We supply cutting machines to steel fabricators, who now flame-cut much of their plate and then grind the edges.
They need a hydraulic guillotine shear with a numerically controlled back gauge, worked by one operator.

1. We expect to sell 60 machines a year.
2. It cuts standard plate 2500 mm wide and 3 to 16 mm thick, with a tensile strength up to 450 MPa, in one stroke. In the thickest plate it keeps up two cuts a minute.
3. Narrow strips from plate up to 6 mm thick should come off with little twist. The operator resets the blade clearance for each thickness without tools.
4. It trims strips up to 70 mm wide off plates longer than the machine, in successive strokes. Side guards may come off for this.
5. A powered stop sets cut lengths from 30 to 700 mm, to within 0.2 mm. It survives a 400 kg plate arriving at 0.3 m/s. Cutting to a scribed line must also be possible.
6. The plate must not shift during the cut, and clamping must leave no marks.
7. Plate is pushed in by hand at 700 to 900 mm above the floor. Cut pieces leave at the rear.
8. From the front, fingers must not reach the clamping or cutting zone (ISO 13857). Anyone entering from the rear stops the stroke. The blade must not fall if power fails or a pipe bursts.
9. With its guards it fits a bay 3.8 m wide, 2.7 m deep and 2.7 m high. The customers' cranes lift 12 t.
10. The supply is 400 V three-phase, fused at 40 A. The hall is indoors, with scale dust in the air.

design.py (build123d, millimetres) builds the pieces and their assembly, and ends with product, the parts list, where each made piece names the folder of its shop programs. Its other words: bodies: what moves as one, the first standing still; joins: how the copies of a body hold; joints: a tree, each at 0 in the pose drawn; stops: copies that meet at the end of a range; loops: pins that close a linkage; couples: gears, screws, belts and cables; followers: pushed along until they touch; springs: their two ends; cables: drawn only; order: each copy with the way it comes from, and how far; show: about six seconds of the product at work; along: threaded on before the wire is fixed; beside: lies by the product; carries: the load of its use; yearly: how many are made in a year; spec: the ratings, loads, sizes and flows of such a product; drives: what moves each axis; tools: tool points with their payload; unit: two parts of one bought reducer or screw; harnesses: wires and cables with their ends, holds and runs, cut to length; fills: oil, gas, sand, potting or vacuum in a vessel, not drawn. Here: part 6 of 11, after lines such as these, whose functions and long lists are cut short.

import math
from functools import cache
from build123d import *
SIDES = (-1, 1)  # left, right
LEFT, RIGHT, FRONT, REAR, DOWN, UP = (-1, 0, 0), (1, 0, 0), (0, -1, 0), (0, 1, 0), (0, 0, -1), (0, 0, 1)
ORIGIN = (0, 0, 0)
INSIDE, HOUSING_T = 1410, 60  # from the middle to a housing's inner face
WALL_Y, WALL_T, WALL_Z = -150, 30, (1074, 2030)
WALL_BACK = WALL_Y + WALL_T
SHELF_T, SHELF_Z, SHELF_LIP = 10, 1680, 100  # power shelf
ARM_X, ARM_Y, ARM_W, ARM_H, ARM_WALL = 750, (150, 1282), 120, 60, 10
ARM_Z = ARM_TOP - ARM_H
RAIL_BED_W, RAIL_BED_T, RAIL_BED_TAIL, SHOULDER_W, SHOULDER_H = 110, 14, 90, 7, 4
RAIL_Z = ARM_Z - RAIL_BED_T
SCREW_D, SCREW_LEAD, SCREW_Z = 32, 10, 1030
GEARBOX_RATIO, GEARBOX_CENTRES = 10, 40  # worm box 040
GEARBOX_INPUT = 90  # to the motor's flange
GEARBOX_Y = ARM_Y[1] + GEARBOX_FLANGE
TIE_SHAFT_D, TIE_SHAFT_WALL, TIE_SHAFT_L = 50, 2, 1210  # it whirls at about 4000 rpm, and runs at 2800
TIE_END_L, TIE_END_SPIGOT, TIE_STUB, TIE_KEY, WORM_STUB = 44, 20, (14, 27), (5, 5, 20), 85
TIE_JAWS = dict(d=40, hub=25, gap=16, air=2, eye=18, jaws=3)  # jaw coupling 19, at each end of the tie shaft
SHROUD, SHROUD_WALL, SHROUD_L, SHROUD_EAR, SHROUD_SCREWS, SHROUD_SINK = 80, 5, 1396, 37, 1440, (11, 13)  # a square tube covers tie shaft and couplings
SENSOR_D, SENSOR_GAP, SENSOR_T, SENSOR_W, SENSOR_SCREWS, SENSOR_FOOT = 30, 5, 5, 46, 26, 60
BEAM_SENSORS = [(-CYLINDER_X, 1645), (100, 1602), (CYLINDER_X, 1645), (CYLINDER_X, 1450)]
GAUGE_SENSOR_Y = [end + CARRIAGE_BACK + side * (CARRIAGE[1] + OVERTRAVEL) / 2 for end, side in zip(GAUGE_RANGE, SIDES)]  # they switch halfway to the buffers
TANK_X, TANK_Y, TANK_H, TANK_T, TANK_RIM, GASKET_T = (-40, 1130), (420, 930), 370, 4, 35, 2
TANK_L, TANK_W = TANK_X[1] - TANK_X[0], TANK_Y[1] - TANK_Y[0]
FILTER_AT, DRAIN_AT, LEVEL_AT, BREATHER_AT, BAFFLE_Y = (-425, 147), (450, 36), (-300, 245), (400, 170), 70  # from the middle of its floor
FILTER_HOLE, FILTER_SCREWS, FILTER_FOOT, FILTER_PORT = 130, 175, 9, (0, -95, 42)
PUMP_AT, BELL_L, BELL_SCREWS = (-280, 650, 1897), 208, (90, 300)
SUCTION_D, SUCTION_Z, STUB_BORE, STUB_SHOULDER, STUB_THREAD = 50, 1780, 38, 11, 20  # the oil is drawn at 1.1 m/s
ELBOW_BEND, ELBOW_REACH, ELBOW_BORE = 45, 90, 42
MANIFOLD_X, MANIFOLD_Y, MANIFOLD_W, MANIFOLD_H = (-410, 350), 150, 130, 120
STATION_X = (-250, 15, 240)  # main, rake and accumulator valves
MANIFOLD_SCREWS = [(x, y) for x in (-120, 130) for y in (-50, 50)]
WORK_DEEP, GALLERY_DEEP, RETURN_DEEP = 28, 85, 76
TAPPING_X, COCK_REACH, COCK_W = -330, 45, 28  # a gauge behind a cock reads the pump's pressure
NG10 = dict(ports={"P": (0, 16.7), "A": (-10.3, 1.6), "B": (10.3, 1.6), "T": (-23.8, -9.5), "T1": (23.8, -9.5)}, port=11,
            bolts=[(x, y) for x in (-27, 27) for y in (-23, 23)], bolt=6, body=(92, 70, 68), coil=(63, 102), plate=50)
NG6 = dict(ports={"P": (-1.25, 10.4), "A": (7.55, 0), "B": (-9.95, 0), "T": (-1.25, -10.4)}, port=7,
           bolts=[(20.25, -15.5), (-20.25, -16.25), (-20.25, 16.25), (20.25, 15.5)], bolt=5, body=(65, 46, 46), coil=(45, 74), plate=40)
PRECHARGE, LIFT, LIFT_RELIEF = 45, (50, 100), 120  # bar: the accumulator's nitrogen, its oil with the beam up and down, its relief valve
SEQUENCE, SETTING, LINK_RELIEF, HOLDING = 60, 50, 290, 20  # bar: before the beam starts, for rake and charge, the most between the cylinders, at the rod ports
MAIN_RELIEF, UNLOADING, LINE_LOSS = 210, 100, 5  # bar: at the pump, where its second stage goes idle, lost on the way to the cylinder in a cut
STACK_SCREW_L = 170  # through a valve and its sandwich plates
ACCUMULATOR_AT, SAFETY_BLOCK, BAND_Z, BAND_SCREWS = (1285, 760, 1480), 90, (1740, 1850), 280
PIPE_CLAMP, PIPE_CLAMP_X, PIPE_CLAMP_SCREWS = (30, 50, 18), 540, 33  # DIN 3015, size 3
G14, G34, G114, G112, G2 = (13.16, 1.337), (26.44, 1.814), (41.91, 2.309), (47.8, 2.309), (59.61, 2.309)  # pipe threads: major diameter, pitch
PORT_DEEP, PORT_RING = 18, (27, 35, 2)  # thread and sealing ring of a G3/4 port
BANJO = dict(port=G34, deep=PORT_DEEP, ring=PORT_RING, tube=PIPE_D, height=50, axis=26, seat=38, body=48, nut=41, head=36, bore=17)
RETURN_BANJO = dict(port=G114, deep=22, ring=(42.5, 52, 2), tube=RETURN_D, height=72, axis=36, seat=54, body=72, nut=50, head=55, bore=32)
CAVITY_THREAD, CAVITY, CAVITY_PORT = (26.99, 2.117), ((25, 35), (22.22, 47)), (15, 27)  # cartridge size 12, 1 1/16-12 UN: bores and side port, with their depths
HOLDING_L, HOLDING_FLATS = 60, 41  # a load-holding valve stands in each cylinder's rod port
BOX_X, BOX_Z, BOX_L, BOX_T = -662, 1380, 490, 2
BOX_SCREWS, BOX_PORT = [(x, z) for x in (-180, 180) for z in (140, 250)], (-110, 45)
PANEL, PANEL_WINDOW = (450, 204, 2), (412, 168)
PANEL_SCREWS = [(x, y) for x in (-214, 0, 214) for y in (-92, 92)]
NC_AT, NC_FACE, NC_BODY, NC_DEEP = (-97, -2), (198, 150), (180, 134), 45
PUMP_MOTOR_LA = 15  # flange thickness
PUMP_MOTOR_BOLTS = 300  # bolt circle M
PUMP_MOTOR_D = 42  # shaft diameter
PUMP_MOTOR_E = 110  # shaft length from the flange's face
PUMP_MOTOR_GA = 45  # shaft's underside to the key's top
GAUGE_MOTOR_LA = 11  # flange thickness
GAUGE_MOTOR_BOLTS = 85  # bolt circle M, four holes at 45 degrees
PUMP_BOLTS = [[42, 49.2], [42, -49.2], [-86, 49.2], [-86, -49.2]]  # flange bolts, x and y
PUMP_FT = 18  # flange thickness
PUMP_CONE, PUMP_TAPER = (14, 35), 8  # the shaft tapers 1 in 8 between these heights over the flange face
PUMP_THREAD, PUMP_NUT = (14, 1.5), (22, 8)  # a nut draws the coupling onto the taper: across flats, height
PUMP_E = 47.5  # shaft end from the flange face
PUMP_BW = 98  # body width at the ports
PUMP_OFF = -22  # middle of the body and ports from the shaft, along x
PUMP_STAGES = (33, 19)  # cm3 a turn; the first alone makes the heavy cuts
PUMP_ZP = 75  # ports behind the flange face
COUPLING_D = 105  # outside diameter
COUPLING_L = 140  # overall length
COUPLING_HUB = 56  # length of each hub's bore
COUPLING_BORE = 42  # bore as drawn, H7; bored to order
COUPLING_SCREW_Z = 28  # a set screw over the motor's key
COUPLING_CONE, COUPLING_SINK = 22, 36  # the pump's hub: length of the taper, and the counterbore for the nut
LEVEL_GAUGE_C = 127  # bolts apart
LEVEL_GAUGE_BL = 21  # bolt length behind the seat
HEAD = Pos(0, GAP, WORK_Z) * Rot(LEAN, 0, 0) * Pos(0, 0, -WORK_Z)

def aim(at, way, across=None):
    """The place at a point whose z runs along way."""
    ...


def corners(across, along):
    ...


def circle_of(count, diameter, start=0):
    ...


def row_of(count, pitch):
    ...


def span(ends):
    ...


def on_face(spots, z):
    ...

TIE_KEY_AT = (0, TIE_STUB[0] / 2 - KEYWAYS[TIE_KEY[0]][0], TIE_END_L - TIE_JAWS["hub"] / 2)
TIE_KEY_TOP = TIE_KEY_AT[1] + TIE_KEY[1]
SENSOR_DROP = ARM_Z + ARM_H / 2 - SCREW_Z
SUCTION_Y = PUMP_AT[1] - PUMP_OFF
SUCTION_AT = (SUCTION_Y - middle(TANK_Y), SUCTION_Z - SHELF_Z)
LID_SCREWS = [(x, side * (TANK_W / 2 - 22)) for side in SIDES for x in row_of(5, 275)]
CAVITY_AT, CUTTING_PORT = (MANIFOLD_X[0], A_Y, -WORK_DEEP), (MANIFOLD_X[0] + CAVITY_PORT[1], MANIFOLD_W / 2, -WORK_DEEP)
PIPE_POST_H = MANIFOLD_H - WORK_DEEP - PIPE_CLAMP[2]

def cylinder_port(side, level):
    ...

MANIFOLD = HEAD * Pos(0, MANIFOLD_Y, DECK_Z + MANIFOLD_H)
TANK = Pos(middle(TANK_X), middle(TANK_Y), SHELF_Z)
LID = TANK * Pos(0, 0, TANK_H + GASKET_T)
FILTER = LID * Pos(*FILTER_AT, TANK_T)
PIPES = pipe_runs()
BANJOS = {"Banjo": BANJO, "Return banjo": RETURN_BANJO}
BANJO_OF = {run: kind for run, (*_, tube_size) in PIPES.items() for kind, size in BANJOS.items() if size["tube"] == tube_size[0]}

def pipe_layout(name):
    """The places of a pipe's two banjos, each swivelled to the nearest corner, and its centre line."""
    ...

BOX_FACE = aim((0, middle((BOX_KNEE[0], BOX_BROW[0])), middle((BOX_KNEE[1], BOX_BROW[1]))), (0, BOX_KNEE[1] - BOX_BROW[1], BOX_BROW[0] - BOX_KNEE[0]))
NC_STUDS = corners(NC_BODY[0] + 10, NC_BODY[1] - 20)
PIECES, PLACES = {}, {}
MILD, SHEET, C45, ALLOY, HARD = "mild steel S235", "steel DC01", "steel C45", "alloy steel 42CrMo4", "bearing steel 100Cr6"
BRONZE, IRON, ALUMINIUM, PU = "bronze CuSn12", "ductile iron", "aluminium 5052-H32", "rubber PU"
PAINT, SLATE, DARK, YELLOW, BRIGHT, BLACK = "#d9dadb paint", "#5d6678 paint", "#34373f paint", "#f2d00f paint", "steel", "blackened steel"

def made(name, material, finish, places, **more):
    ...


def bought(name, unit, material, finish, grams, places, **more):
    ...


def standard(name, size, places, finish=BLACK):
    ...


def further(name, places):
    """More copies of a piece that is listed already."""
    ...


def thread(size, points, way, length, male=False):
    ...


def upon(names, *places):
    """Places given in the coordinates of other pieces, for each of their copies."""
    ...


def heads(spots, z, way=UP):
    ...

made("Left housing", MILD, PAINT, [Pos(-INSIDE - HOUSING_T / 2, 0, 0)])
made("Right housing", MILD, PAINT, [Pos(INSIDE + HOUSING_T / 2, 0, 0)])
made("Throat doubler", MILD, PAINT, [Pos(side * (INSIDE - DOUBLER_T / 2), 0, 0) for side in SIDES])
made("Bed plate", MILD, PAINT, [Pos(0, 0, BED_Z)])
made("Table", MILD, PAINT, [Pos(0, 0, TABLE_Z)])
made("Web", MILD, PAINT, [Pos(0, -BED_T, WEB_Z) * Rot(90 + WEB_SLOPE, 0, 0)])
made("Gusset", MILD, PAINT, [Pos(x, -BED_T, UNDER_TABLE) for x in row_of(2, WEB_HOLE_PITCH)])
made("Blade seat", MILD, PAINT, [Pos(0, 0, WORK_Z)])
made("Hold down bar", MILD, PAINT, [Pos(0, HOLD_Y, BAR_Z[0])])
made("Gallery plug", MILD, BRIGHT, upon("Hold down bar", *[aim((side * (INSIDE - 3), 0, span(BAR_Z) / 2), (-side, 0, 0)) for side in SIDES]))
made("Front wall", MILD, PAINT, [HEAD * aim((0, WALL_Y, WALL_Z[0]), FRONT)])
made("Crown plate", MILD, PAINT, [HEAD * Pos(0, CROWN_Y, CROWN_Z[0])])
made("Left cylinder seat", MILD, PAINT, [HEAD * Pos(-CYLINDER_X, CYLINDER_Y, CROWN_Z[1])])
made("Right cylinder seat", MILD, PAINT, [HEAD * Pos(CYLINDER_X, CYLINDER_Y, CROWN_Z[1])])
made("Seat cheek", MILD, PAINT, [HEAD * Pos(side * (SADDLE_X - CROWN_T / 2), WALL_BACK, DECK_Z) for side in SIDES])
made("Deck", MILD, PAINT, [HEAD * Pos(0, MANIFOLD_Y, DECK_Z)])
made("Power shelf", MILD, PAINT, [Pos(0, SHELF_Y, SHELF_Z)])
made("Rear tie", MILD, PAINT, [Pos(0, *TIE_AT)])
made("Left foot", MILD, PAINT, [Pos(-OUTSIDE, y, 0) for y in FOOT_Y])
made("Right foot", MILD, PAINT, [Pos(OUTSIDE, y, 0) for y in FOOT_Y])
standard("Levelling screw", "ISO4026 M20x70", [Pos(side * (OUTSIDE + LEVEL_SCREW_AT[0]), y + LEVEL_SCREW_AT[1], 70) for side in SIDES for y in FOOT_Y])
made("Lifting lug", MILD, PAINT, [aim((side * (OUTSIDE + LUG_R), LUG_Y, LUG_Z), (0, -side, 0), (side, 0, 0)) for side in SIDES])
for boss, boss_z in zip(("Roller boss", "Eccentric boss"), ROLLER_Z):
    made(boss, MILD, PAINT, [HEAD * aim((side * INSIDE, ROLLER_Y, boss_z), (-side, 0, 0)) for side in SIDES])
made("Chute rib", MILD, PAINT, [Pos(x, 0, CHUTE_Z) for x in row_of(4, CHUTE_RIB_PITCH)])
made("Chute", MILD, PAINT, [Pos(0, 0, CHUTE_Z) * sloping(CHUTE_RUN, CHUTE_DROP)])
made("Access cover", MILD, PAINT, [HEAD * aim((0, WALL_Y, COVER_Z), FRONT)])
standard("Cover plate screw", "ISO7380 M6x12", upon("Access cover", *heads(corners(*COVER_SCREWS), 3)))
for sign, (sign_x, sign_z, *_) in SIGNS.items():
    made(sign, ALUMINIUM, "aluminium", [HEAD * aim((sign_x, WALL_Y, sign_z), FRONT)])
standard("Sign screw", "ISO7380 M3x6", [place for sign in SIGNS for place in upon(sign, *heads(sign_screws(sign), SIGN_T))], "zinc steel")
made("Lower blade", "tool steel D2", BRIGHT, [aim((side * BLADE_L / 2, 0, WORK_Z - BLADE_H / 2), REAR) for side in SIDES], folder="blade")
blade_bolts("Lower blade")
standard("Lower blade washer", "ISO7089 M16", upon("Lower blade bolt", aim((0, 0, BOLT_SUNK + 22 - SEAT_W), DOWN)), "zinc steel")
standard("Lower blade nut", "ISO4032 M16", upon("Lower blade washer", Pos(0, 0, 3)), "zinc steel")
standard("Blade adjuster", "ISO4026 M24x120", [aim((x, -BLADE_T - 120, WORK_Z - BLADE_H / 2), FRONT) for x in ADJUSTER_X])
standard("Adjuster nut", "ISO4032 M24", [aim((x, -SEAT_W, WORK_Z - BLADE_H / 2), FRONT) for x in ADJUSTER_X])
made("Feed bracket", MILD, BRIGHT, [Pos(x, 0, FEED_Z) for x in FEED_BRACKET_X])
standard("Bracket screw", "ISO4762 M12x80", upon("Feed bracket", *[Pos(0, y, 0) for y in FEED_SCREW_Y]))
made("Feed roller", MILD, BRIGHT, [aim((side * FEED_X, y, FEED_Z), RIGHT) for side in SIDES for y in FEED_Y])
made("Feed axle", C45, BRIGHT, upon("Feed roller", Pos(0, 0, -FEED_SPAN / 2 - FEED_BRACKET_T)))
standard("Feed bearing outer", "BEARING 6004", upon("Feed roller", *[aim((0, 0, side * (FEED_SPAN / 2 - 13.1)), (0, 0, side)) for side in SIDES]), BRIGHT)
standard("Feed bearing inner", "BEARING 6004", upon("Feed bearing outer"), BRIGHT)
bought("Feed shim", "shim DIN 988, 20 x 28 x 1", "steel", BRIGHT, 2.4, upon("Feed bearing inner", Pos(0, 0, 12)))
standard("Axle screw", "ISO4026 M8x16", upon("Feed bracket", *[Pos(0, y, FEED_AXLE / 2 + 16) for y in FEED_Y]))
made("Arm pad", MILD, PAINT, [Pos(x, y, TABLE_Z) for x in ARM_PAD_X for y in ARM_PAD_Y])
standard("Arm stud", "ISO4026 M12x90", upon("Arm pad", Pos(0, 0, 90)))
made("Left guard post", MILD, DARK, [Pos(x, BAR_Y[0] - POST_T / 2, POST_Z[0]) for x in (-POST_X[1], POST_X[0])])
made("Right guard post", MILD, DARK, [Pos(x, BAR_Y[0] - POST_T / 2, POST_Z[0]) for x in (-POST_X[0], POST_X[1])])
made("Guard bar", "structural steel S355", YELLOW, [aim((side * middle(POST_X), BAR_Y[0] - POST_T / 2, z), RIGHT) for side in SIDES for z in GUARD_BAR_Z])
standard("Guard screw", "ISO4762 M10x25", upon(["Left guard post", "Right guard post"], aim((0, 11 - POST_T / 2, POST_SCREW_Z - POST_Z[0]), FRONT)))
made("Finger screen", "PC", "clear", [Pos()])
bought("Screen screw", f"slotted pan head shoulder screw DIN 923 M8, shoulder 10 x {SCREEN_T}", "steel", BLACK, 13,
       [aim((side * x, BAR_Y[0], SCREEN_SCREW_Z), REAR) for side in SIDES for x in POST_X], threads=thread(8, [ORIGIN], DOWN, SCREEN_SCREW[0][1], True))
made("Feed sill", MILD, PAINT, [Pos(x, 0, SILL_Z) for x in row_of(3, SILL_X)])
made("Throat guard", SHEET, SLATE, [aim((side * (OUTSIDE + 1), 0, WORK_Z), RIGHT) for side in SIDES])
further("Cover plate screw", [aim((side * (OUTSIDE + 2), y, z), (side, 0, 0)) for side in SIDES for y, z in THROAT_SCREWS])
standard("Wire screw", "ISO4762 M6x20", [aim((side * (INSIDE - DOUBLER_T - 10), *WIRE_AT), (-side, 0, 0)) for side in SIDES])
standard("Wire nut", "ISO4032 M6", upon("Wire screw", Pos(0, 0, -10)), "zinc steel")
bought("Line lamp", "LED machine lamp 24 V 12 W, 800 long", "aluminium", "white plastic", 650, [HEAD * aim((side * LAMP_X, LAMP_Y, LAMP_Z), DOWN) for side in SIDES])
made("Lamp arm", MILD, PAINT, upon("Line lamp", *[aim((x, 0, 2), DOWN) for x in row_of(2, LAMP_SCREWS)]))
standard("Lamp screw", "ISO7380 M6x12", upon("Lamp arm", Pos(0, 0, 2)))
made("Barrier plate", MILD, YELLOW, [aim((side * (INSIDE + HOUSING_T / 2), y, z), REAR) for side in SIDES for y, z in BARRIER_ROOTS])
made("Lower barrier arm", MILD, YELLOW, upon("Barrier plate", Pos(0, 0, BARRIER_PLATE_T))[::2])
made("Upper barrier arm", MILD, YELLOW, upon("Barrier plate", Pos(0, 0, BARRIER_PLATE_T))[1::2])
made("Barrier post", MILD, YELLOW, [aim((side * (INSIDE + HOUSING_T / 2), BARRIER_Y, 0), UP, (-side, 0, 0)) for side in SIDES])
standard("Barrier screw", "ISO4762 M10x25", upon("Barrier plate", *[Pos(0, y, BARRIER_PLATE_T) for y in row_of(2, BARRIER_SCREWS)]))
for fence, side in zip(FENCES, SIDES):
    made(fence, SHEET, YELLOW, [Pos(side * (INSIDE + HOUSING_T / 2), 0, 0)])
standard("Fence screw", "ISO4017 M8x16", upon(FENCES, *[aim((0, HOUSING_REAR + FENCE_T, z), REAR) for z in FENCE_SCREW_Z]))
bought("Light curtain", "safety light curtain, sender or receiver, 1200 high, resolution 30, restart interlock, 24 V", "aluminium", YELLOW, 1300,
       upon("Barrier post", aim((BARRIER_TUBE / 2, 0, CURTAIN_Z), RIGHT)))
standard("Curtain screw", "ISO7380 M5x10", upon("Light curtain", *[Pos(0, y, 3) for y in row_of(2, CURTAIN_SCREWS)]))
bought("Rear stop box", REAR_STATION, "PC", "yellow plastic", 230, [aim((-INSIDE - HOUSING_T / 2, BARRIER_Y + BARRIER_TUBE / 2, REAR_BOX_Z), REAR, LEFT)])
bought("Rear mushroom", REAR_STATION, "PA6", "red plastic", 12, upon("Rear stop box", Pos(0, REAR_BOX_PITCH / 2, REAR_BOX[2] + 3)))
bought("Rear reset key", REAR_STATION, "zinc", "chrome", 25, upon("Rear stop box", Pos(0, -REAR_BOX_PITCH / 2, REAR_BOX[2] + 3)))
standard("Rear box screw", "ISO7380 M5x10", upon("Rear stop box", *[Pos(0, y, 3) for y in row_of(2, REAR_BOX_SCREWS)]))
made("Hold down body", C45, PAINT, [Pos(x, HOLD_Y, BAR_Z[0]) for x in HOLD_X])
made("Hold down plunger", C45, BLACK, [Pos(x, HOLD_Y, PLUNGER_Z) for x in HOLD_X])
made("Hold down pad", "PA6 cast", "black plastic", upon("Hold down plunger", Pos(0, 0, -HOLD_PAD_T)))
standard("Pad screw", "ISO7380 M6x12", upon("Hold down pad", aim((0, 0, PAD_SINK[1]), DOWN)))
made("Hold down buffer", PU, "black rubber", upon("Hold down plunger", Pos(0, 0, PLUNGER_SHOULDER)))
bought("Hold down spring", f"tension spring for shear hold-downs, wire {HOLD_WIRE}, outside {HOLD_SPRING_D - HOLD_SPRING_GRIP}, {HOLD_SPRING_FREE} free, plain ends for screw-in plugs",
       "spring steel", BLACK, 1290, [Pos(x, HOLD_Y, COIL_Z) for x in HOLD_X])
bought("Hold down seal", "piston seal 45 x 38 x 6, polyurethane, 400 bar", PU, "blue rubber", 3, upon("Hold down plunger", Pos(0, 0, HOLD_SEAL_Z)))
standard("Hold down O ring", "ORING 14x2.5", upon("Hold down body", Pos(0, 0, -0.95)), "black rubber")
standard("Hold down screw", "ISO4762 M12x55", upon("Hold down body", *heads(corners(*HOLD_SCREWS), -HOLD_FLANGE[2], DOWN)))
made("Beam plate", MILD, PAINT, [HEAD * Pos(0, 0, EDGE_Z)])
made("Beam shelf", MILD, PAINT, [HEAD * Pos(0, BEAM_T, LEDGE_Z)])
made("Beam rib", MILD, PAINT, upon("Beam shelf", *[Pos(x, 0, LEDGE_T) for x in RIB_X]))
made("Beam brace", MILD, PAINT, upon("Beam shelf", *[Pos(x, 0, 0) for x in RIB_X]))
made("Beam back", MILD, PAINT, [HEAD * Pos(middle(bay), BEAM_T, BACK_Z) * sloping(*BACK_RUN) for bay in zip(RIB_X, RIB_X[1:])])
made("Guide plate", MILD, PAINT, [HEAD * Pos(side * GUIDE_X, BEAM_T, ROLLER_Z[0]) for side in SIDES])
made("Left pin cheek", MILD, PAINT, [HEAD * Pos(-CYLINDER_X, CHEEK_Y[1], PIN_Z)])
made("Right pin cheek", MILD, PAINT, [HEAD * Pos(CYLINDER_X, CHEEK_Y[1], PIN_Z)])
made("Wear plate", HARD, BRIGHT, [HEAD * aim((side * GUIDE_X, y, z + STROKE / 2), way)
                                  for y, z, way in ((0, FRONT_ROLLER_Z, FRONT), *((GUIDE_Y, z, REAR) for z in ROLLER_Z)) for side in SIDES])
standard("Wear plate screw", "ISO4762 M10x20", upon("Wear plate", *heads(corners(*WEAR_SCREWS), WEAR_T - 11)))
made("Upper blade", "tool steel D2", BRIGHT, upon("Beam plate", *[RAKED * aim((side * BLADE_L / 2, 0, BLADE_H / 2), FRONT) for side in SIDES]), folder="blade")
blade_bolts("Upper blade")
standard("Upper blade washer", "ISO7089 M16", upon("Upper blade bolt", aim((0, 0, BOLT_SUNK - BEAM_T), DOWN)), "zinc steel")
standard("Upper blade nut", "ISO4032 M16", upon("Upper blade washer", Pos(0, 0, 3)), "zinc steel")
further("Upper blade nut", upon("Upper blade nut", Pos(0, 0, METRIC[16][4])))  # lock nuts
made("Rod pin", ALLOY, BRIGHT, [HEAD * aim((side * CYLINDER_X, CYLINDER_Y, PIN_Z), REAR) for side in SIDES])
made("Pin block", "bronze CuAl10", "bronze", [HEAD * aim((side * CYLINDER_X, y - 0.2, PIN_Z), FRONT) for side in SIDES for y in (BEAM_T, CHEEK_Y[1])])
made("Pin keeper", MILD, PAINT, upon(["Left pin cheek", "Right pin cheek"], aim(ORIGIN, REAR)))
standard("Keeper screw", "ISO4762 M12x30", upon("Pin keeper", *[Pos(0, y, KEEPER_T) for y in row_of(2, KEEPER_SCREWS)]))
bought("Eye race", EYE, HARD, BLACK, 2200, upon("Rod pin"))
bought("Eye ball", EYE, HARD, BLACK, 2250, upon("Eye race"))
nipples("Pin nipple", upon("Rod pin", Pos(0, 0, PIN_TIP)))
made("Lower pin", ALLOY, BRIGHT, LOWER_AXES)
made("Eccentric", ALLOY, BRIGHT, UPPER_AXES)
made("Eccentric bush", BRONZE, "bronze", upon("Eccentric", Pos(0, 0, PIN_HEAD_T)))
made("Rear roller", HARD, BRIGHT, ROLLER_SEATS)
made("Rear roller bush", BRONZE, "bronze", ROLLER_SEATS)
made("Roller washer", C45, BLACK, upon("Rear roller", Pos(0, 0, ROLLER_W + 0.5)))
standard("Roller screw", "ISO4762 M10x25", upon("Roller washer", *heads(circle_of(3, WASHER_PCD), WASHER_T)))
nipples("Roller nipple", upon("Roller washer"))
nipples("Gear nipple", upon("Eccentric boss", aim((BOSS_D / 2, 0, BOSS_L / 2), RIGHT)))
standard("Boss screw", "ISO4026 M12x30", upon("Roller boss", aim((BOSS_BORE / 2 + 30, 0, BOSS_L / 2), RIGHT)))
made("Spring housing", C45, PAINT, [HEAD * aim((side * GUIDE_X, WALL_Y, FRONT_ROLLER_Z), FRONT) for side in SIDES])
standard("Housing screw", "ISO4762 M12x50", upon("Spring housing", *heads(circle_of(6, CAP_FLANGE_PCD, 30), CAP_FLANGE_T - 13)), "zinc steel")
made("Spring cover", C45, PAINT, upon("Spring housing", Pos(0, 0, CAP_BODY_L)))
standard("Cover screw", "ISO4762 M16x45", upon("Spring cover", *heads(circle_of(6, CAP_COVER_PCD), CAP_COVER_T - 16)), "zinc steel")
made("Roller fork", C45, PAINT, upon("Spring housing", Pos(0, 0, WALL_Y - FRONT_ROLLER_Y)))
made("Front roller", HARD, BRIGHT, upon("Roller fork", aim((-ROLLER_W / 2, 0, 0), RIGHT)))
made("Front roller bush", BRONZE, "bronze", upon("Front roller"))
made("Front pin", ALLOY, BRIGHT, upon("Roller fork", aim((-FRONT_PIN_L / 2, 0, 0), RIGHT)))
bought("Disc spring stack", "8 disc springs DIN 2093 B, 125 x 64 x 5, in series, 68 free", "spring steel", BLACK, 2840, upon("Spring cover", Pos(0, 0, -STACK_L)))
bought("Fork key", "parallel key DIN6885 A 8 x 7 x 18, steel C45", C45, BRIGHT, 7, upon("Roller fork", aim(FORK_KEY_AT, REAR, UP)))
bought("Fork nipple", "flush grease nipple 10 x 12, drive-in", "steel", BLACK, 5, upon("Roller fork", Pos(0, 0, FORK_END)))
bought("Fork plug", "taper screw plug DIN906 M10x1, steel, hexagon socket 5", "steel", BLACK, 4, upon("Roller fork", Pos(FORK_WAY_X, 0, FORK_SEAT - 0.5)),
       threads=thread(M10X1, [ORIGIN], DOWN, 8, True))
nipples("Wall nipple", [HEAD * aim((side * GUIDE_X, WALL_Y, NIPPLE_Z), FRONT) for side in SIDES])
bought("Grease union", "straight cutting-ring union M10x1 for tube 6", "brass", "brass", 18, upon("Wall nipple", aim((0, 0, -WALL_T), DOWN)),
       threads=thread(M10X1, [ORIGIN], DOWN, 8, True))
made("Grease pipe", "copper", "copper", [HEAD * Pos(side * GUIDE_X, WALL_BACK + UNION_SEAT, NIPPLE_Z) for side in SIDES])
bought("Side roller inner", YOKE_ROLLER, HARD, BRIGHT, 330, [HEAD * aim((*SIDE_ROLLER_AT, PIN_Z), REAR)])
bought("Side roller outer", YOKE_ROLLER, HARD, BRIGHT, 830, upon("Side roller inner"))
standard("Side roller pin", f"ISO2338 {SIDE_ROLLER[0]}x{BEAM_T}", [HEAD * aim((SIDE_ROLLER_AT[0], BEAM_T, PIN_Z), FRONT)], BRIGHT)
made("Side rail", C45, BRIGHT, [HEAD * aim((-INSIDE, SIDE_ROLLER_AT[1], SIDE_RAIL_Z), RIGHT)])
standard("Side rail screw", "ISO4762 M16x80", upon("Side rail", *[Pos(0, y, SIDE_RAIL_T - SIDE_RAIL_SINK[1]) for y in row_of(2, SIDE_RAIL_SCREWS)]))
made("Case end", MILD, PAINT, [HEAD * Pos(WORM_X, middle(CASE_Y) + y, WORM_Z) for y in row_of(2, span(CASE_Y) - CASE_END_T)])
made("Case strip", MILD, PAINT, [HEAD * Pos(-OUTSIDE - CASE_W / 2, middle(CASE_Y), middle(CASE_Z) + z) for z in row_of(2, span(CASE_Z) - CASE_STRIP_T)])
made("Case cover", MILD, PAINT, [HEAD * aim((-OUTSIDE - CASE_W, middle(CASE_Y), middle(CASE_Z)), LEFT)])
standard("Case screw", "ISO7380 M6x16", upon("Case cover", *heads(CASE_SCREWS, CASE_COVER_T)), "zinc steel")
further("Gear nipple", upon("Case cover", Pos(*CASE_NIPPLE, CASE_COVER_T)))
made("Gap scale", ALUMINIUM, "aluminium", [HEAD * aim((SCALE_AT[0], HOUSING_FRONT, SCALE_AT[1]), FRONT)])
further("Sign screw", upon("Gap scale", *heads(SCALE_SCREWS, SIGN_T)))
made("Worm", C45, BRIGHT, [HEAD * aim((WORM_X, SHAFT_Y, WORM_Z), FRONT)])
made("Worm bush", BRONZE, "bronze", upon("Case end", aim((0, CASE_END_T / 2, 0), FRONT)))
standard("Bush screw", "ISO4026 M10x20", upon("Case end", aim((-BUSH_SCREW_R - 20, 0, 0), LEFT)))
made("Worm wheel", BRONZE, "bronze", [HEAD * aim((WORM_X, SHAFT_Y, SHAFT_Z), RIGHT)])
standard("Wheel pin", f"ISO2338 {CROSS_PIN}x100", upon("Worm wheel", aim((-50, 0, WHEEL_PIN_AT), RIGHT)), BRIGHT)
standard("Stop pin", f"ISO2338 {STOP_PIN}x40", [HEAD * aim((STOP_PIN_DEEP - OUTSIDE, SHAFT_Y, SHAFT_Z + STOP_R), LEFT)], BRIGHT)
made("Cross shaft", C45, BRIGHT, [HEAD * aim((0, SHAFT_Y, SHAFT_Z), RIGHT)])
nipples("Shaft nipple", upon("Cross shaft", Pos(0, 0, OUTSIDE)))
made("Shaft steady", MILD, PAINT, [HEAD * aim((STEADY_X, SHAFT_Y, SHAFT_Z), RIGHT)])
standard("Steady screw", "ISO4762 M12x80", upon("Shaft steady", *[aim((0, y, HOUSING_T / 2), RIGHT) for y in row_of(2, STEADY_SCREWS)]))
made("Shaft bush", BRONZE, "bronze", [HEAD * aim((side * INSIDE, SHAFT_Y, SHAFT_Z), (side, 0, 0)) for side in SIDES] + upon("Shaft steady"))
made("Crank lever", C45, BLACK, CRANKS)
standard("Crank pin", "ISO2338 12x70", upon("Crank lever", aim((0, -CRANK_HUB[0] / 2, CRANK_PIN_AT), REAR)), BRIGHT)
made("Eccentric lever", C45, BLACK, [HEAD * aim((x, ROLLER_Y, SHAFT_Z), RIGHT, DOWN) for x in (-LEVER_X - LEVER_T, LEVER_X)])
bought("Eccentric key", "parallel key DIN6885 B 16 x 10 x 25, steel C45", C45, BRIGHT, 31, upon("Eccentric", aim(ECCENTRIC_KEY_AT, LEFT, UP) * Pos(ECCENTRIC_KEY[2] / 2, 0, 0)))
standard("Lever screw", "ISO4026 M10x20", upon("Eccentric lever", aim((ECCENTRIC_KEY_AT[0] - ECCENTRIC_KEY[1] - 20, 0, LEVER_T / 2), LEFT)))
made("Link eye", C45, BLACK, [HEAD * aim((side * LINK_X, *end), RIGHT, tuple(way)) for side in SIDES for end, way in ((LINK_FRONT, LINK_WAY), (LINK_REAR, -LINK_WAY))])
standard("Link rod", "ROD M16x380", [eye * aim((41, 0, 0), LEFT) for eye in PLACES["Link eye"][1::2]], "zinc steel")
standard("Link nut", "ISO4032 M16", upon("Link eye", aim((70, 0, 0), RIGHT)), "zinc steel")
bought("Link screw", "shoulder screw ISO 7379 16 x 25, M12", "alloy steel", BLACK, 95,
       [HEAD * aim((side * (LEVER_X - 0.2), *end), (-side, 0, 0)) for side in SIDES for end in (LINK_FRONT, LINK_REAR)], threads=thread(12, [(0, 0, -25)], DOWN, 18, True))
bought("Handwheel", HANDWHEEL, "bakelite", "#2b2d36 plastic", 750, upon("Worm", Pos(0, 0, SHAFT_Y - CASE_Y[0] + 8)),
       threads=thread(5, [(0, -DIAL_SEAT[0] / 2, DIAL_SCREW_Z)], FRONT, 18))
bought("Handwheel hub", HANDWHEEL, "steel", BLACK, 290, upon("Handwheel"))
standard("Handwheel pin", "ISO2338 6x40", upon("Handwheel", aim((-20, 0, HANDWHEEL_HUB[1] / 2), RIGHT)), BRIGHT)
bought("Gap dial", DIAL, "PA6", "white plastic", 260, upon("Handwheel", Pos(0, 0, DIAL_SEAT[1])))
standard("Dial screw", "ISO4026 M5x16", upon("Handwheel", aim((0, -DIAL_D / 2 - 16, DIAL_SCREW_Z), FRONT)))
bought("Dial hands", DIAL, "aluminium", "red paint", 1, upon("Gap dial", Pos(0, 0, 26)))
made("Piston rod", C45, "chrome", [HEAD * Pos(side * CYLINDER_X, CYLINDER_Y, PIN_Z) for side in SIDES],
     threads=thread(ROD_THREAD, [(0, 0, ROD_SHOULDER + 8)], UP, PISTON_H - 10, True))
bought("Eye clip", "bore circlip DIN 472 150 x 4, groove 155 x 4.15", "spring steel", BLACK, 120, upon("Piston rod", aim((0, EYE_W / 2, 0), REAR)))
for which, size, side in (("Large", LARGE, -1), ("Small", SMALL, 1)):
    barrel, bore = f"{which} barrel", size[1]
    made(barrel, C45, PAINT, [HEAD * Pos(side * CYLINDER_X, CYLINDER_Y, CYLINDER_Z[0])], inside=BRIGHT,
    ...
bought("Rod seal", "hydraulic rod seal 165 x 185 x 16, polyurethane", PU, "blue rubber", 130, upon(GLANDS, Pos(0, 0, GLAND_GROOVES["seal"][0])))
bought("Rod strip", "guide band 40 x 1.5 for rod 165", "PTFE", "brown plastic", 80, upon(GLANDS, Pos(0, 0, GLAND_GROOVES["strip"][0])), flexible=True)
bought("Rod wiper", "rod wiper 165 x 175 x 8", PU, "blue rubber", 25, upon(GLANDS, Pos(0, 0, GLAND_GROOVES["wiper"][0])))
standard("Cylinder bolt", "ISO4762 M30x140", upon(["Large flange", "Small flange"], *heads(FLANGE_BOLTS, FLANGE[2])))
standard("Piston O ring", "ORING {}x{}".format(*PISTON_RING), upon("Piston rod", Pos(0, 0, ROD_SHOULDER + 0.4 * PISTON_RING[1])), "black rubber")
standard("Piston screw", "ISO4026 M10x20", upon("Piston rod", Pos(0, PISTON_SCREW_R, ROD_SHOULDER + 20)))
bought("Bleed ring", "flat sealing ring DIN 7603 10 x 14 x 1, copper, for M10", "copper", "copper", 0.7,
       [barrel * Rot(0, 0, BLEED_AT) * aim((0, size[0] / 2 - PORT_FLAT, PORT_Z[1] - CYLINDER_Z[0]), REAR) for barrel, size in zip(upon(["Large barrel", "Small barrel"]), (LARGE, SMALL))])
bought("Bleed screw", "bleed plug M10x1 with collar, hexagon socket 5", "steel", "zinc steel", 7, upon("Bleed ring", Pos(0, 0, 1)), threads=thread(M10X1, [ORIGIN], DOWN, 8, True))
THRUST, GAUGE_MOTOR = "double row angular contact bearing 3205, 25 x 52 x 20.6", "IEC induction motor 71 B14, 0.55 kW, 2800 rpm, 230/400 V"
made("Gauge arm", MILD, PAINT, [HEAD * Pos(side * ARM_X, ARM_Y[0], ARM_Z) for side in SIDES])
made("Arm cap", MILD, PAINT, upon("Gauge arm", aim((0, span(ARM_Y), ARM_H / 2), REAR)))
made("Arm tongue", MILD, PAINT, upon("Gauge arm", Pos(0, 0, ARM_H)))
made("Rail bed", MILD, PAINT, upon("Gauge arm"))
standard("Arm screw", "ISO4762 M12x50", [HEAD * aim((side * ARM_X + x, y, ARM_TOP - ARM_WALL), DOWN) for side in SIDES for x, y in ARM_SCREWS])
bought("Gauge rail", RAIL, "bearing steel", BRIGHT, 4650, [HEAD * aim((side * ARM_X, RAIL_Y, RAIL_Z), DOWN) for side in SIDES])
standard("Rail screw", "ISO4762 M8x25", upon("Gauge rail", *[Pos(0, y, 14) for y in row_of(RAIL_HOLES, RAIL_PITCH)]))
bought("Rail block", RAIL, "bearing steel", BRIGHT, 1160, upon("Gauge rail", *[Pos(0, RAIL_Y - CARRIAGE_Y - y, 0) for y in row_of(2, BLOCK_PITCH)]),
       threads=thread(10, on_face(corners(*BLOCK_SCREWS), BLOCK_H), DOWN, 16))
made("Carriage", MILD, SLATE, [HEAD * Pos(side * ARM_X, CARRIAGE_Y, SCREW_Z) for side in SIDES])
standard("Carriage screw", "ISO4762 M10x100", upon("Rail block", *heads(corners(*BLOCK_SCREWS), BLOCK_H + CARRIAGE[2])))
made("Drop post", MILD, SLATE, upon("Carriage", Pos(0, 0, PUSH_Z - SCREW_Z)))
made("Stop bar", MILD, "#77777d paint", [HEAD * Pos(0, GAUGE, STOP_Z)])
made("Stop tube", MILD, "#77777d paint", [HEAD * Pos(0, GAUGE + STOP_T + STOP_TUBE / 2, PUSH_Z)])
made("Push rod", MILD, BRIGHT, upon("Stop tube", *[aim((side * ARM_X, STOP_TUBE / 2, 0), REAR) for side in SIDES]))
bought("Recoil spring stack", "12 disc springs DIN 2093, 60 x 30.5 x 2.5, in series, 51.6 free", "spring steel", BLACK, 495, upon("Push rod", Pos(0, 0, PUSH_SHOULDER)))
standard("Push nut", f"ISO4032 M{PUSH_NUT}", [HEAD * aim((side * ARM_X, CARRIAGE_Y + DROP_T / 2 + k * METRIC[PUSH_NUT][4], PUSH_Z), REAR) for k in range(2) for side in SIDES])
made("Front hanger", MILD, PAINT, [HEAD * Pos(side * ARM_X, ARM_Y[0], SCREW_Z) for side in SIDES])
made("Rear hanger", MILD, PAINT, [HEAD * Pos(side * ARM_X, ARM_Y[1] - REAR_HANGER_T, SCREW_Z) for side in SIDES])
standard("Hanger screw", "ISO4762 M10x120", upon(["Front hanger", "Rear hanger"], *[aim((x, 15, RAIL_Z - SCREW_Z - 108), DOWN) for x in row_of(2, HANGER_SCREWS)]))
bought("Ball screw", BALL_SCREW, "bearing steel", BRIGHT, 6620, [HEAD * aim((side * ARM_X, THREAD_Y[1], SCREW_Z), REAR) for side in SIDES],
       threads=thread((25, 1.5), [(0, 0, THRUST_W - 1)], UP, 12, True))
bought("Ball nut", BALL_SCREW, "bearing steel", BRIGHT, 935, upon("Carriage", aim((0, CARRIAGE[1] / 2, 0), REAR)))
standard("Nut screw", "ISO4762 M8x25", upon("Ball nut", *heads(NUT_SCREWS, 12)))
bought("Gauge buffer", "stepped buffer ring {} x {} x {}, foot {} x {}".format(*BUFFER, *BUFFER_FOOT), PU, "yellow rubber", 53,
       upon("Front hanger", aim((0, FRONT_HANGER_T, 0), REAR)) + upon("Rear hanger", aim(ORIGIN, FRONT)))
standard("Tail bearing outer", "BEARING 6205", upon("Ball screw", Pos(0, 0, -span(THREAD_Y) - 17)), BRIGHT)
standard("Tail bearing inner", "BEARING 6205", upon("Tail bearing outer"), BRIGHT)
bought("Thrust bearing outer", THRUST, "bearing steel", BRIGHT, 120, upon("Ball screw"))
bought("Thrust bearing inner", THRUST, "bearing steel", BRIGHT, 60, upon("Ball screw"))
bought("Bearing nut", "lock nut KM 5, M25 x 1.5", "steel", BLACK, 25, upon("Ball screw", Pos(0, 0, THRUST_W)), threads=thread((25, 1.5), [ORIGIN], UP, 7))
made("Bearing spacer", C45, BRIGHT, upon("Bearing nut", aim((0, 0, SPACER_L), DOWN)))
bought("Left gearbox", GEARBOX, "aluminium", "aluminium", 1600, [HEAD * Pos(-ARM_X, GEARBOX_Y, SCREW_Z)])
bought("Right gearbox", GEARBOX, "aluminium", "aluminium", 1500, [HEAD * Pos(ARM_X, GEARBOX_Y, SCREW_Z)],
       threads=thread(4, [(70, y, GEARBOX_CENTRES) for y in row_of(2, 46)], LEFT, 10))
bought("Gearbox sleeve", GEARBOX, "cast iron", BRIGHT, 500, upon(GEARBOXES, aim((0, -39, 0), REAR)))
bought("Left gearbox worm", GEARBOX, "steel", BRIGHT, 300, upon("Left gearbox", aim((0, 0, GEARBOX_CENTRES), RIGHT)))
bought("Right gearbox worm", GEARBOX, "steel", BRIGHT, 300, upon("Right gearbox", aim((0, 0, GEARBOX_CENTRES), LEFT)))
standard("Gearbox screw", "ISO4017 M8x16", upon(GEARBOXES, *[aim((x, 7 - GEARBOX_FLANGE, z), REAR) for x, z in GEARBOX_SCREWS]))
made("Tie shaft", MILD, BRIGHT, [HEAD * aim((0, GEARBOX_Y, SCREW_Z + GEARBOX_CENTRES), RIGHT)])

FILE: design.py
made("Shaft guard", MILD, YELLOW, [HEAD * Pos(0, GEARBOX_Y, RAIL_Z - SHOULDER_H)])
standard("Shaft guard screw", "ISO7380 M5x10", [HEAD * Pos(x, GEARBOX_Y, ARM_Z - SHROUD_SINK[1]) for x in row_of(2, SHROUD_SCREWS)])
WORMS, TIE_COUPLING = ["Left gearbox worm", "Right gearbox worm"], "jaw coupling 19, 40 x 66, bore 14, 17 N m"
made("Tie end", MILD, BRIGHT, upon(WORMS, aim((0, 0, ARM_X - TIE_SHAFT_L / 2), DOWN, LEFT)))
bought("Tie key", "parallel key DIN6885 A 5 x 5 x 20, steel C45", C45, BRIGHT, 3.7, upon("Tie end", aim(TIE_KEY_AT, REAR, UP)))
bought("Tie spider", TIE_COUPLING, "polyurethane rubber", "red", 10, upon(WORMS, Pos(0, 0, WORM_STUB - TIE_JAWS["hub"])))
bought("Tie hub", TIE_COUPLING, "steel", BRIGHT, 235, upon("Tie spider", Pos(), aim((0, 0, 2 * TIE_JAWS["hub"] + TIE_JAWS["gap"]), DOWN, LEFT)),
       threads=thread(5, [(0, TIE_JAWS["d"] / 2, TIE_JAWS["hub"] / 2)], FRONT, 10.5))
standard("Tie hub screw", "ISO4026 M5x10", upon("Tie hub", aim((0, TIE_KEY_TOP + 10, TIE_JAWS["hub"] / 2), REAR)))
bought("Gauge motor housing", GAUGE_MOTOR, "aluminium", "grey paint", 5280, upon("Left gearbox worm", Pos(0, 0, -GEARBOX_INPUT) * Rot(0, 0, 90)),
       threads=thread(6, on_face(circle_of(4, GAUGE_MOTOR_BOLTS, 45), 0), DOWN, GAUGE_MOTOR_LA))
bought("Gauge motor cowl", GAUGE_MOTOR, "mild steel", "grey paint", 180, upon("Gauge motor housing"))
bought("Gauge motor shaft", GAUGE_MOTOR, C45, BRIGHT, 540, upon("Gauge motor housing", Rot(0, 0, -90)))
standard("Gauge motor screw", "ISO4017 M6x20", upon("Gauge motor housing", *heads(circle_of(4, GAUGE_MOTOR_BOLTS, 45), 10)))
bought("Encoder", "hollow-shaft encoder 38, 100 pulses, 24 V", "aluminium", "black paint", 120, upon("Right gearbox", aim((70, 0, GEARBOX_CENTRES), RIGHT)))
standard("Encoder screw", "ISO4762 M4x10", upon("Encoder", *[Pos(x, 0, 2) for x in row_of(2, 46)]), "zinc steel")

# ---- End sensors of beam and gauge
SENSOR_THREAD = thread((SENSOR_D, 1.5), [ORIGIN], UP, SENSOR_T)
made("Sensor bracket", MILD, "zinc steel", [HEAD * aim((x, -SENSOR_GAP, z), FRONT) for x, z in BEAM_SENSORS], threads=SENSOR_THREAD)
made("Sensor plate", MILD, "zinc steel", [HEAD * aim((ARM_W / 2 - ARM_X, y, SCREW_Z), RIGHT) for y in GAUGE_SENSOR_Y], threads=SENSOR_THREAD)
for which, holder, spots in (("Beam", "Sensor bracket", [(-SENSOR_FOOT, y, -WALL_BACK - SENSOR_GAP - SENSOR_T) for y in row_of(2, SENSOR_SCREWS)]),
                             ("Gauge", "Sensor plate", [(x, SENSOR_DROP, SENSOR_T) for x in row_of(2, SENSOR_SCREWS)])):
    bought(f"{which} sensor", "inductive sensor M30 x 56, flush, 10 mm, PNP 24 V, plug M12", "brass", "nickel", 110, upon(holder), threads=thread((SENSOR_D, 1.5), [ORIGIN], UP, 42, True))
    bought(f"{which} sensor nut", "lock nut M30 x 1.5", "brass", "nickel", 15, upon(holder, Pos(0, 0, SENSOR_T)), threads=SENSOR_THREAD)
    standard(f"{which} sensor screw", "ISO4762 M6x16", upon(holder, *[aim(at, DOWN if which == "Beam" else UP) for at in spots]))

# ---- Power unit
PUMP_MOTOR = "large IEC flange motor 160L B5, 15 kW, 1460 rpm, 400 V in delta"
PUMP = "two-stage gear pump group 3, {} + {} cm3, unloading valve {} bar, European flange, taper shaft 1:8, ports G1 1/4 and G3/4, 250 bar".format(*PUMP_STAGES, UNLOADING)
COUPLING = "jaw coupling 48, 105 x 140, bore 42 and taper 1:8 for a group 3 pump, 525 N m"
SEALING_RING = "flat sealing ring {} x {} x {}, soft copper, for {}"
made("Tank shell", MILD, PAINT, [TANK])
made("Tank port end", MILD, PAINT, [TANK * Pos((TANK_T - TANK_L) / 2, 0, 0)])
made("Tank end", MILD, PAINT, [TANK * Pos((TANK_L - TANK_T) / 2, 0, 0)])
made("Tank baffle", MILD, BRIGHT, [TANK * Pos(TANK_T - TANK_L / 2, BAFFLE_Y, TANK_T)])

made("Tank boss", MILD, PAINT, [TANK * aim((DRAIN_AT[0], TANK_W / 2, DRAIN_AT[1]), REAR), LID * Pos(*BREATHER_AT, TANK_T)])
made("Suction stub", MILD, PAINT, [TANK * aim((-TANK_L / 2, *SUCTION_AT), RIGHT)])
made("Lid gasket", "rubber NBR", "black rubber", [TANK * Pos(0, 0, TANK_H)])
made("Tank lid", MILD, PAINT, [LID])
standard("Lid screw", "ISO7380 M6x16", upon("Tank lid", *heads(LID_SCREWS, TANK_T)))
standard("Lid nut", "CLINCH M6", upon("Tank shell", *heads(LID_SCREWS, TANK_H - TANK_T, DOWN)), "zinc steel")
bought("Strainer", "suction strainer G1 1/2, 125 micron, 150 L/min", "stainless steel", BRIGHT, 650, upon("Suction stub", Pos(0, 0, STUB_SHOULDER)),
       threads=thread(G112, [ORIGIN], UP, STUB_THREAD))
bought("Breather", "filler breather G3/4", "steel", "chrome", 200, [PLACES["Tank boss"][1] * Pos(0, 0, 20)], threads=thread(G34, [ORIGIN], DOWN, 12, True))
bought("Drain plug", "screw plug G3/4", "steel", "zinc steel", 130, [PLACES["Tank boss"][0] * Pos(0, 0, 20 + PORT_RING[2])], threads=thread(G34, [ORIGIN], DOWN, 16, True))
bought("Drain ring", SEALING_RING.format(*PORT_RING, "G3/4"), "copper", "copper", 7, upon("Drain plug", Pos(0, 0, -PORT_RING[2])))
bought("Return filter", "tank-top return filter 180 L/min, G1 1/4, 25 micron, with bypass", "aluminium", "aluminium", 2500, [FILTER],
       threads=thread(G114, [FILTER_PORT], REAR, RETURN_BANJO["deep"]))
standard("Filter screw", "ISO4762 M10x25", upon("Return filter", *[Pos(x, 0, FILTER_FOOT) for x in row_of(2, FILTER_SCREWS)]))
standard("Filter nut", "ISO4032 M10", upon("Filter screw", aim((0, 0, -FILTER_FOOT - TANK_T), DOWN)), BRIGHT)
bought("Level gauge", "oil level gauge 127 mm centres, M12", "PA6", "clear", 149, [TANK * aim((LEVEL_AT[0], TANK_W / 2, LEVEL_AT[1]), REAR)],
       threads=thread(12, [(0, y, 0) for y in row_of(2, LEVEL_GAUGE_C)], DOWN, LEVEL_GAUGE_BL, True))
standard("Power unit nut", "ISO4032 M12", upon("Level gauge", *[aim((0, y, -TANK_T), DOWN) for y in row_of(2, LEVEL_GAUGE_C)]), "zinc steel")
bought("Pump housing", PUMP, "aluminium", "aluminium", 8900, [aim(PUMP_AT, LEFT, FRONT)],
       threads=thread(G114, [(PUMP_OFF, -PUMP_BW / 2, -PUMP_ZP)], REAR, 18) + thread(G34, [(PUMP_OFF, PUMP_BW / 2, -PUMP_ZP)], FRONT, 18))
bought("Pump shaft", PUMP, "steel", BRIGHT, 201, upon("Pump housing"), threads=thread(PUMP_THREAD, [(0, 0, PUMP_E)], DOWN, PUMP_E - PUMP_CONE[1], True))
bought("Pump nut", "self-locking hexagon nut M14 x 1.5, all metal", "steel", "zinc steel", 17, upon("Pump shaft", Pos(0, 0, PUMP_CONE[0] + COUPLING_CONE)),
       threads=thread(PUMP_THREAD, [ORIGIN], UP, PUMP_NUT[1]))
bought("Bell housing", "bell housing 350 with foot, IEC 160 B5 to group 3 pump", "aluminium", "aluminium", 11000,
       [aim((PUMP_AT[0] - BELL_L, *PUMP_AT[1:]), RIGHT)],
       threads=thread(16, on_face(circle_of(4, PUMP_MOTOR_BOLTS, 45), 0), UP, 22) + thread(10, [(-x, y, BELL_L) for x, y in PUMP_BOLTS], DOWN, 13))
standard("Pump screw", "ISO4762 M10x30", upon("Pump housing", *heads(PUMP_BOLTS, -PUMP_FT, DOWN)))
standard("Bell screw", "ISO4762 M12x50", upon("Bell housing", *[aim((v, SHELF_Z + 20 - PUMP_AT[2], 85 + u), REAR) for u, v in corners(*BELL_SCREWS)]))
further("Power unit nut", upon("Bell screw", aim((0, 0, -20 - SHELF_T), DOWN)))  # they lock the screws under the shelf
bought("Pump motor housing", PUMP_MOTOR, "cast iron", "grey paint", 121500, upon("Bell housing", Rot(0, 0, -90)))
bought("Pump motor cowl", PUMP_MOTOR, "mild steel", "grey paint", 2700, upon("Pump motor housing"))
bought("Pump motor shaft", PUMP_MOTOR, C45, BRIGHT, 10800, upon("Bell housing"))
standard("Pump motor screw", "ISO4017 M16x35", upon("Bell housing", *heads(circle_of(4, PUMP_MOTOR_BOLTS, 45), -PUMP_MOTOR_LA, DOWN)))
bought("Coupling hub", COUPLING, "steel", BRIGHT, 3401, upon("Bell housing", Pos(0, 0, PUMP_MOTOR_E - COUPLING_HUB)),
       threads=thread(8, [(0, COUPLING_D / 2, COUPLING_SCREW_Z)], FRONT, (COUPLING_D - COUPLING_BORE) / 2))
bought("Coupling spider", COUPLING, "polyurethane rubber", "red", 116, upon("Coupling hub"))
bought("Coupling other hub", COUPLING, "steel", BRIGHT, 3700, upon("Coupling hub", aim((0, 0, COUPLING_L), DOWN, LEFT)))
standard("Coupling screw", "ISO4026 M8x16", upon("Coupling hub", aim((0, PUMP_MOTOR_GA - PUMP_MOTOR_D / 2 + 16, COUPLING_SCREW_Z), REAR)))
bought("Suction elbow", "swept hose elbow G1 1/4 for hose 50", "steel", "zinc steel", 800, [Pos(PUMP_AT[0] + PUMP_ZP, SUCTION_Y, PUMP_AT[2] - PUMP_BW / 2)],
       threads=thread(G114, [ORIGIN], UP, 16, True))
HOSE_X = (PUMP_AT[0] + PUMP_ZP + ELBOW_BEND + 5, TANK_X[0] - 12)
bought("Suction hose", "suction hose 50 x 60", "rubber NBR", "black rubber", 220, [aim((HOSE_X[0], SUCTION_Y, SUCTION_Z), RIGHT)])
bought("Hose clip", "worm-drive hose clip 50 to 70, 12 wide", "stainless steel", BRIGHT, 35, upon("Suction hose", Pos(0, 0, 10), Pos(0, 0, span(HOSE_X) - 22)))
made("Manifold", C45, BLACK, [MANIFOLD])
standard("Manifold screw", "ISO4762 M10x120", upon("Manifold", *heads(MANIFOLD_SCREWS, -11)))
MAIN_VALVE, SETTING_VALVE = "directional valve NG10, 4/3 open centre, 24 V dc 36 W, 120 L/min", "directional valve NG6, 4/3, A and B to T at centre, 24 V dc 30 W, 60 L/min"
bought("Sequence valve", f"cartridge valve size 12, sequence with reverse check, vented spring, {SEQUENCE} bar, 1 1/16-12 UN, 100 L/min", "steel", "zinc steel", 320,
       upon("Manifold", aim(CAVITY_AT, LEFT)), threads=thread(CAVITY_THREAD, [ORIGIN], DOWN, 15, True))
bought("Holding valve", f"screw-in counterbalance valve G3/4 with reverse check, vented spring, set to {HOLDING} bar, 350 bar, 80 L/min", "steel", "zinc steel", 600,
       [cylinder_port(side, 0) for side in SIDES], threads=thread(G34, [ORIGIN], DOWN, 16, True) + thread(G34, [(0, 0, HOLDING_L)], DOWN, PORT_DEEP))
# The sandwich plates of each station, from the manifold up
bought("Main relief valve", f"sandwich valve NG10, relief P to T, {MAIN_RELIEF} bar", "steel", BLACK, 2600, upon("Manifold", Pos(STATION_X[0], 0, 0)))
bought("Setting relief valve", f"sandwich valve NG10, relief B to T, {SETTING} bar", "steel", BLACK, 2600, upon("Main relief valve", Pos(0, 0, NG10["plate"])))
bought("Link relief valve", f"sandwich valve NG6, relief A to T, {LINK_RELIEF} bar", "steel", BLACK, 1200, upon("Manifold", Pos(STATION_X[1], 0, 0)))
bought("Rake throttle", "sandwich valve NG6, throttle in A, 315 bar", "steel", BLACK, 1100, upon("Link relief valve", Pos(0, 0, NG6["plate"])))
bought("Return relief valve", f"sandwich valve NG6, relief A to T, {LIFT_RELIEF} bar", "steel", BLACK, 1200, upon("Manifold", Pos(STATION_X[2], 0, 0)))
bought("Dump valve", "sandwich valve NG6, hand needle valve A to T", "steel", BLACK, 1200, upon("Return relief valve", Pos(0, 0, NG6["plate"])))
bought("Check valve", "sandwich valve NG6, pilot check in A, 315 bar", "steel", BLACK, 1000, upon(["Rake throttle", "Dump valve"], Pos(0, 0, NG6["plate"])))
for which, unit, face, plates, grams in (("Main", MAIN_VALVE, NG10, ["Setting relief valve"], (3200, 953, 41)),
                                         ("Setting", SETTING_VALVE, NG6, ["Check valve"], (1000, 486, 28))):
    valve, (length, _, height) = f"{which} valve", face["body"]
    bought(valve, unit, "cast iron", "dark grey paint", grams[0], upon(plates, Pos(0, 0, face["plate"])))
    bought(f"{which} solenoid", unit, "steel and copper", "black plastic", grams[1],
           upon(valve, *[aim((side * length / 2, 0, height / 2), (side, 0, 0), (0, side, 0)) for side in SIDES]))
    bought(f"{valve} screw", f"socket cap stacking bolt for sandwich valves, M{face['bolt']}, {STACK_SCREW_L} long, 12.9", "alloy steel", BLACK, grams[2],
           upon(valve, *heads(face["bolts"], height - 7)), threads=thread(face["bolt"], [(0, 0, -STACK_SCREW_L)], UP, 22, True))
bought("Accumulator", f"bladder accumulator 10 L, 330 bar, precharged to {PRECHARGE} bar", "forged steel", "black paint", 34000, [Pos(ACCUMULATOR_AT)], threads=thread(G2, [ORIGIN], UP, 22))
bought("Safety block", "accumulator block G2, two G3/4 ports, gauge port G1/4", "steel", BLACK, 5200, upon("Accumulator"),
       threads=thread(G2, [ORIGIN], UP, 20, True) + thread(G34, [(0, 0, -SAFETY_BLOCK)], UP, 18) + thread(G34, [(-SAFETY_BLOCK / 2, 0, -SAFETY_BLOCK / 2)], RIGHT, 18)
       + thread(G14, [(0, SAFETY_BLOCK / 2, -SAFETY_BLOCK / 2)], FRONT, 14))
bought("Gauge cock", "angle shut-off cock for a gauge, G1/4, 400 bar", "steel", "zinc steel", 300, upon("Manifold", aim((TAPPING_X, -MANIFOLD_W / 2, -GALLERY_DEEP), FRONT)),
       threads=thread(G14, [ORIGIN], DOWN, 12, True) + thread(G14, [(0, COCK_W / 2, COCK_REACH)], FRONT, 15))
bought("Pump gauge", "pressure gauge 63, back entry G1/4, 315 bar", "stainless steel", "chrome", 210,
       upon("Gauge cock", aim((0, COCK_W / 2, COCK_REACH), REAR)), threads=thread(G14, [ORIGIN], DOWN, 12, True))
bought("Pressure gauge", "pressure gauge 63, back entry G1/4, 160 bar", "stainless steel", "chrome", 210,
       upon("Safety block", aim((0, SAFETY_BLOCK / 2, -SAFETY_BLOCK / 2), REAR)), threads=thread(G14, [ORIGIN], DOWN, 12, True))
bought("Accumulator band", "accumulator clamp 226", "steel", "zinc steel", 1300, [Pos(*ACCUMULATOR_AT[:2], z) for z in BAND_Z])
standard("Band screw", "ISO4762 M10x20", [aim((INSIDE - 4, ACCUMULATOR_AT[1] + y, z), LEFT) for z in BAND_Z for y in row_of(2, BAND_SCREWS)])
for run in PIPES:
    made(run, MILD, "zinc steel", [Pos(pipe_layout(run)[1][0])])
for (kind, size), port_name, rating, grams in zip(BANJOS.items(), ("G3/4", "G1 1/4"), (315, 160), ((560, 290, 7), (1300, 640, 12))):
    bought(kind, f"banjo coupling for tube {size['tube']}, {port_name}, {rating} bar", "steel", "zinc steel", grams[0],
           [banjo for run in PIPES if BANJO_OF[run] == kind for banjo in pipe_layout(run)[0]])
    bought(f"{kind} bolt", f"banjo bolt {port_name}", "steel", "zinc steel", grams[1], upon(kind, Pos(0, 0, size["height"])),
           threads=thread(size["port"], [(0, 0, 3 - size["height"])], DOWN, size["deep"], True))
    bought(f"{kind} ring", SEALING_RING.format(*size["ring"], port_name), "copper", "copper", grams[2], upon(kind, Pos(), Pos(0, 0, size["height"] - size["ring"][2])))
made("Pipe post", MILD, PAINT, upon("Deck", *[Pos(PIPE_CLAMP_X, side * (MANIFOLD_W / 2 + BANJO["axis"]), 0) for side in SIDES]))
bought("Pipe clamp", "half of a pipe clamp DIN 3015 for tube 25", "PP", "green plastic", 12, upon("Pipe post", *[aim((0, 0, MANIFOLD_H - WORK_DEEP), way) for way in (DOWN, UP)]))
standard("Pipe clamp screw", "ISO4762 M6x45", upon("Pipe post", *[Pos(0, y, PIPE_POST_H + 2 * PIPE_CLAMP[2]) for y in row_of(2, PIPE_CLAMP_SCREWS)]), "zinc steel")

# ---- Control box
CONTROLLER = "shear controller with display and keypad, 24 V 15 W"
made("Box shell", SHEET, SLATE, [HEAD * Pos(BOX_X, WALL_Y, BOX_Z)])
made("Box cheek", SHEET, SLATE, upon("Box shell", *[Pos(x, 0, 0) for x in row_of(2, BOX_L + BOX_T)]))
made("Box back", SHEET, SLATE, upon("Box shell", aim(ORIGIN, FRONT)))
standard("Box screw", "ISO7380 M6x12", upon("Box back", *heads(BOX_SCREWS, BOX_T)))
made("Control panel", ALUMINIUM, DARK, upon("Box shell", BOX_FACE))
standard("Panel screw", "ISO7380 M4x8", upon("Control panel", *heads(PANEL_SCREWS, PANEL[2])), "zinc steel")
standard("Panel nut", "CLINCH M4", upon("Control panel", *heads(PANEL_SCREWS, -BOX_T, DOWN)), "zinc steel")
bought("Controller", CONTROLLER, "ABS", "light grey plastic", 700, upon("Control panel", Pos(*NC_AT, PANEL[2])), threads=thread(4, on_face(NC_STUDS, 0), DOWN, 9, True))
standard("Controller nut", "ISO4032 M4", upon("Controller", *heads(NC_STUDS, -PANEL[2], DOWN)), "zinc steel")
bought("Keypad", CONTROLLER, "PET", "#555a6c plastic", 20, upon("Controller", Pos(0, 0, 4)))
bought("Display", CONTROLLER, "glass", "#8aa0a6 plastic", 25, upon("Keypad", Pos(-36, 18, 0)))
bought("Arrow key", CONTROLLER, "PET", "#f0b860 plastic", 1, upon("Keypad", *[Pos(x - 35, -51, 1) for x in row_of(4, 17)]))
bought("Stop key", CONTROLLER, "PET", "red plastic", 1, upon("Keypad", Pos(34, -51, 1)))
bought("Run key", CONTROLLER, "PET", "green plastic", 1, upon("Keypad", Pos(64, -51, 1)))
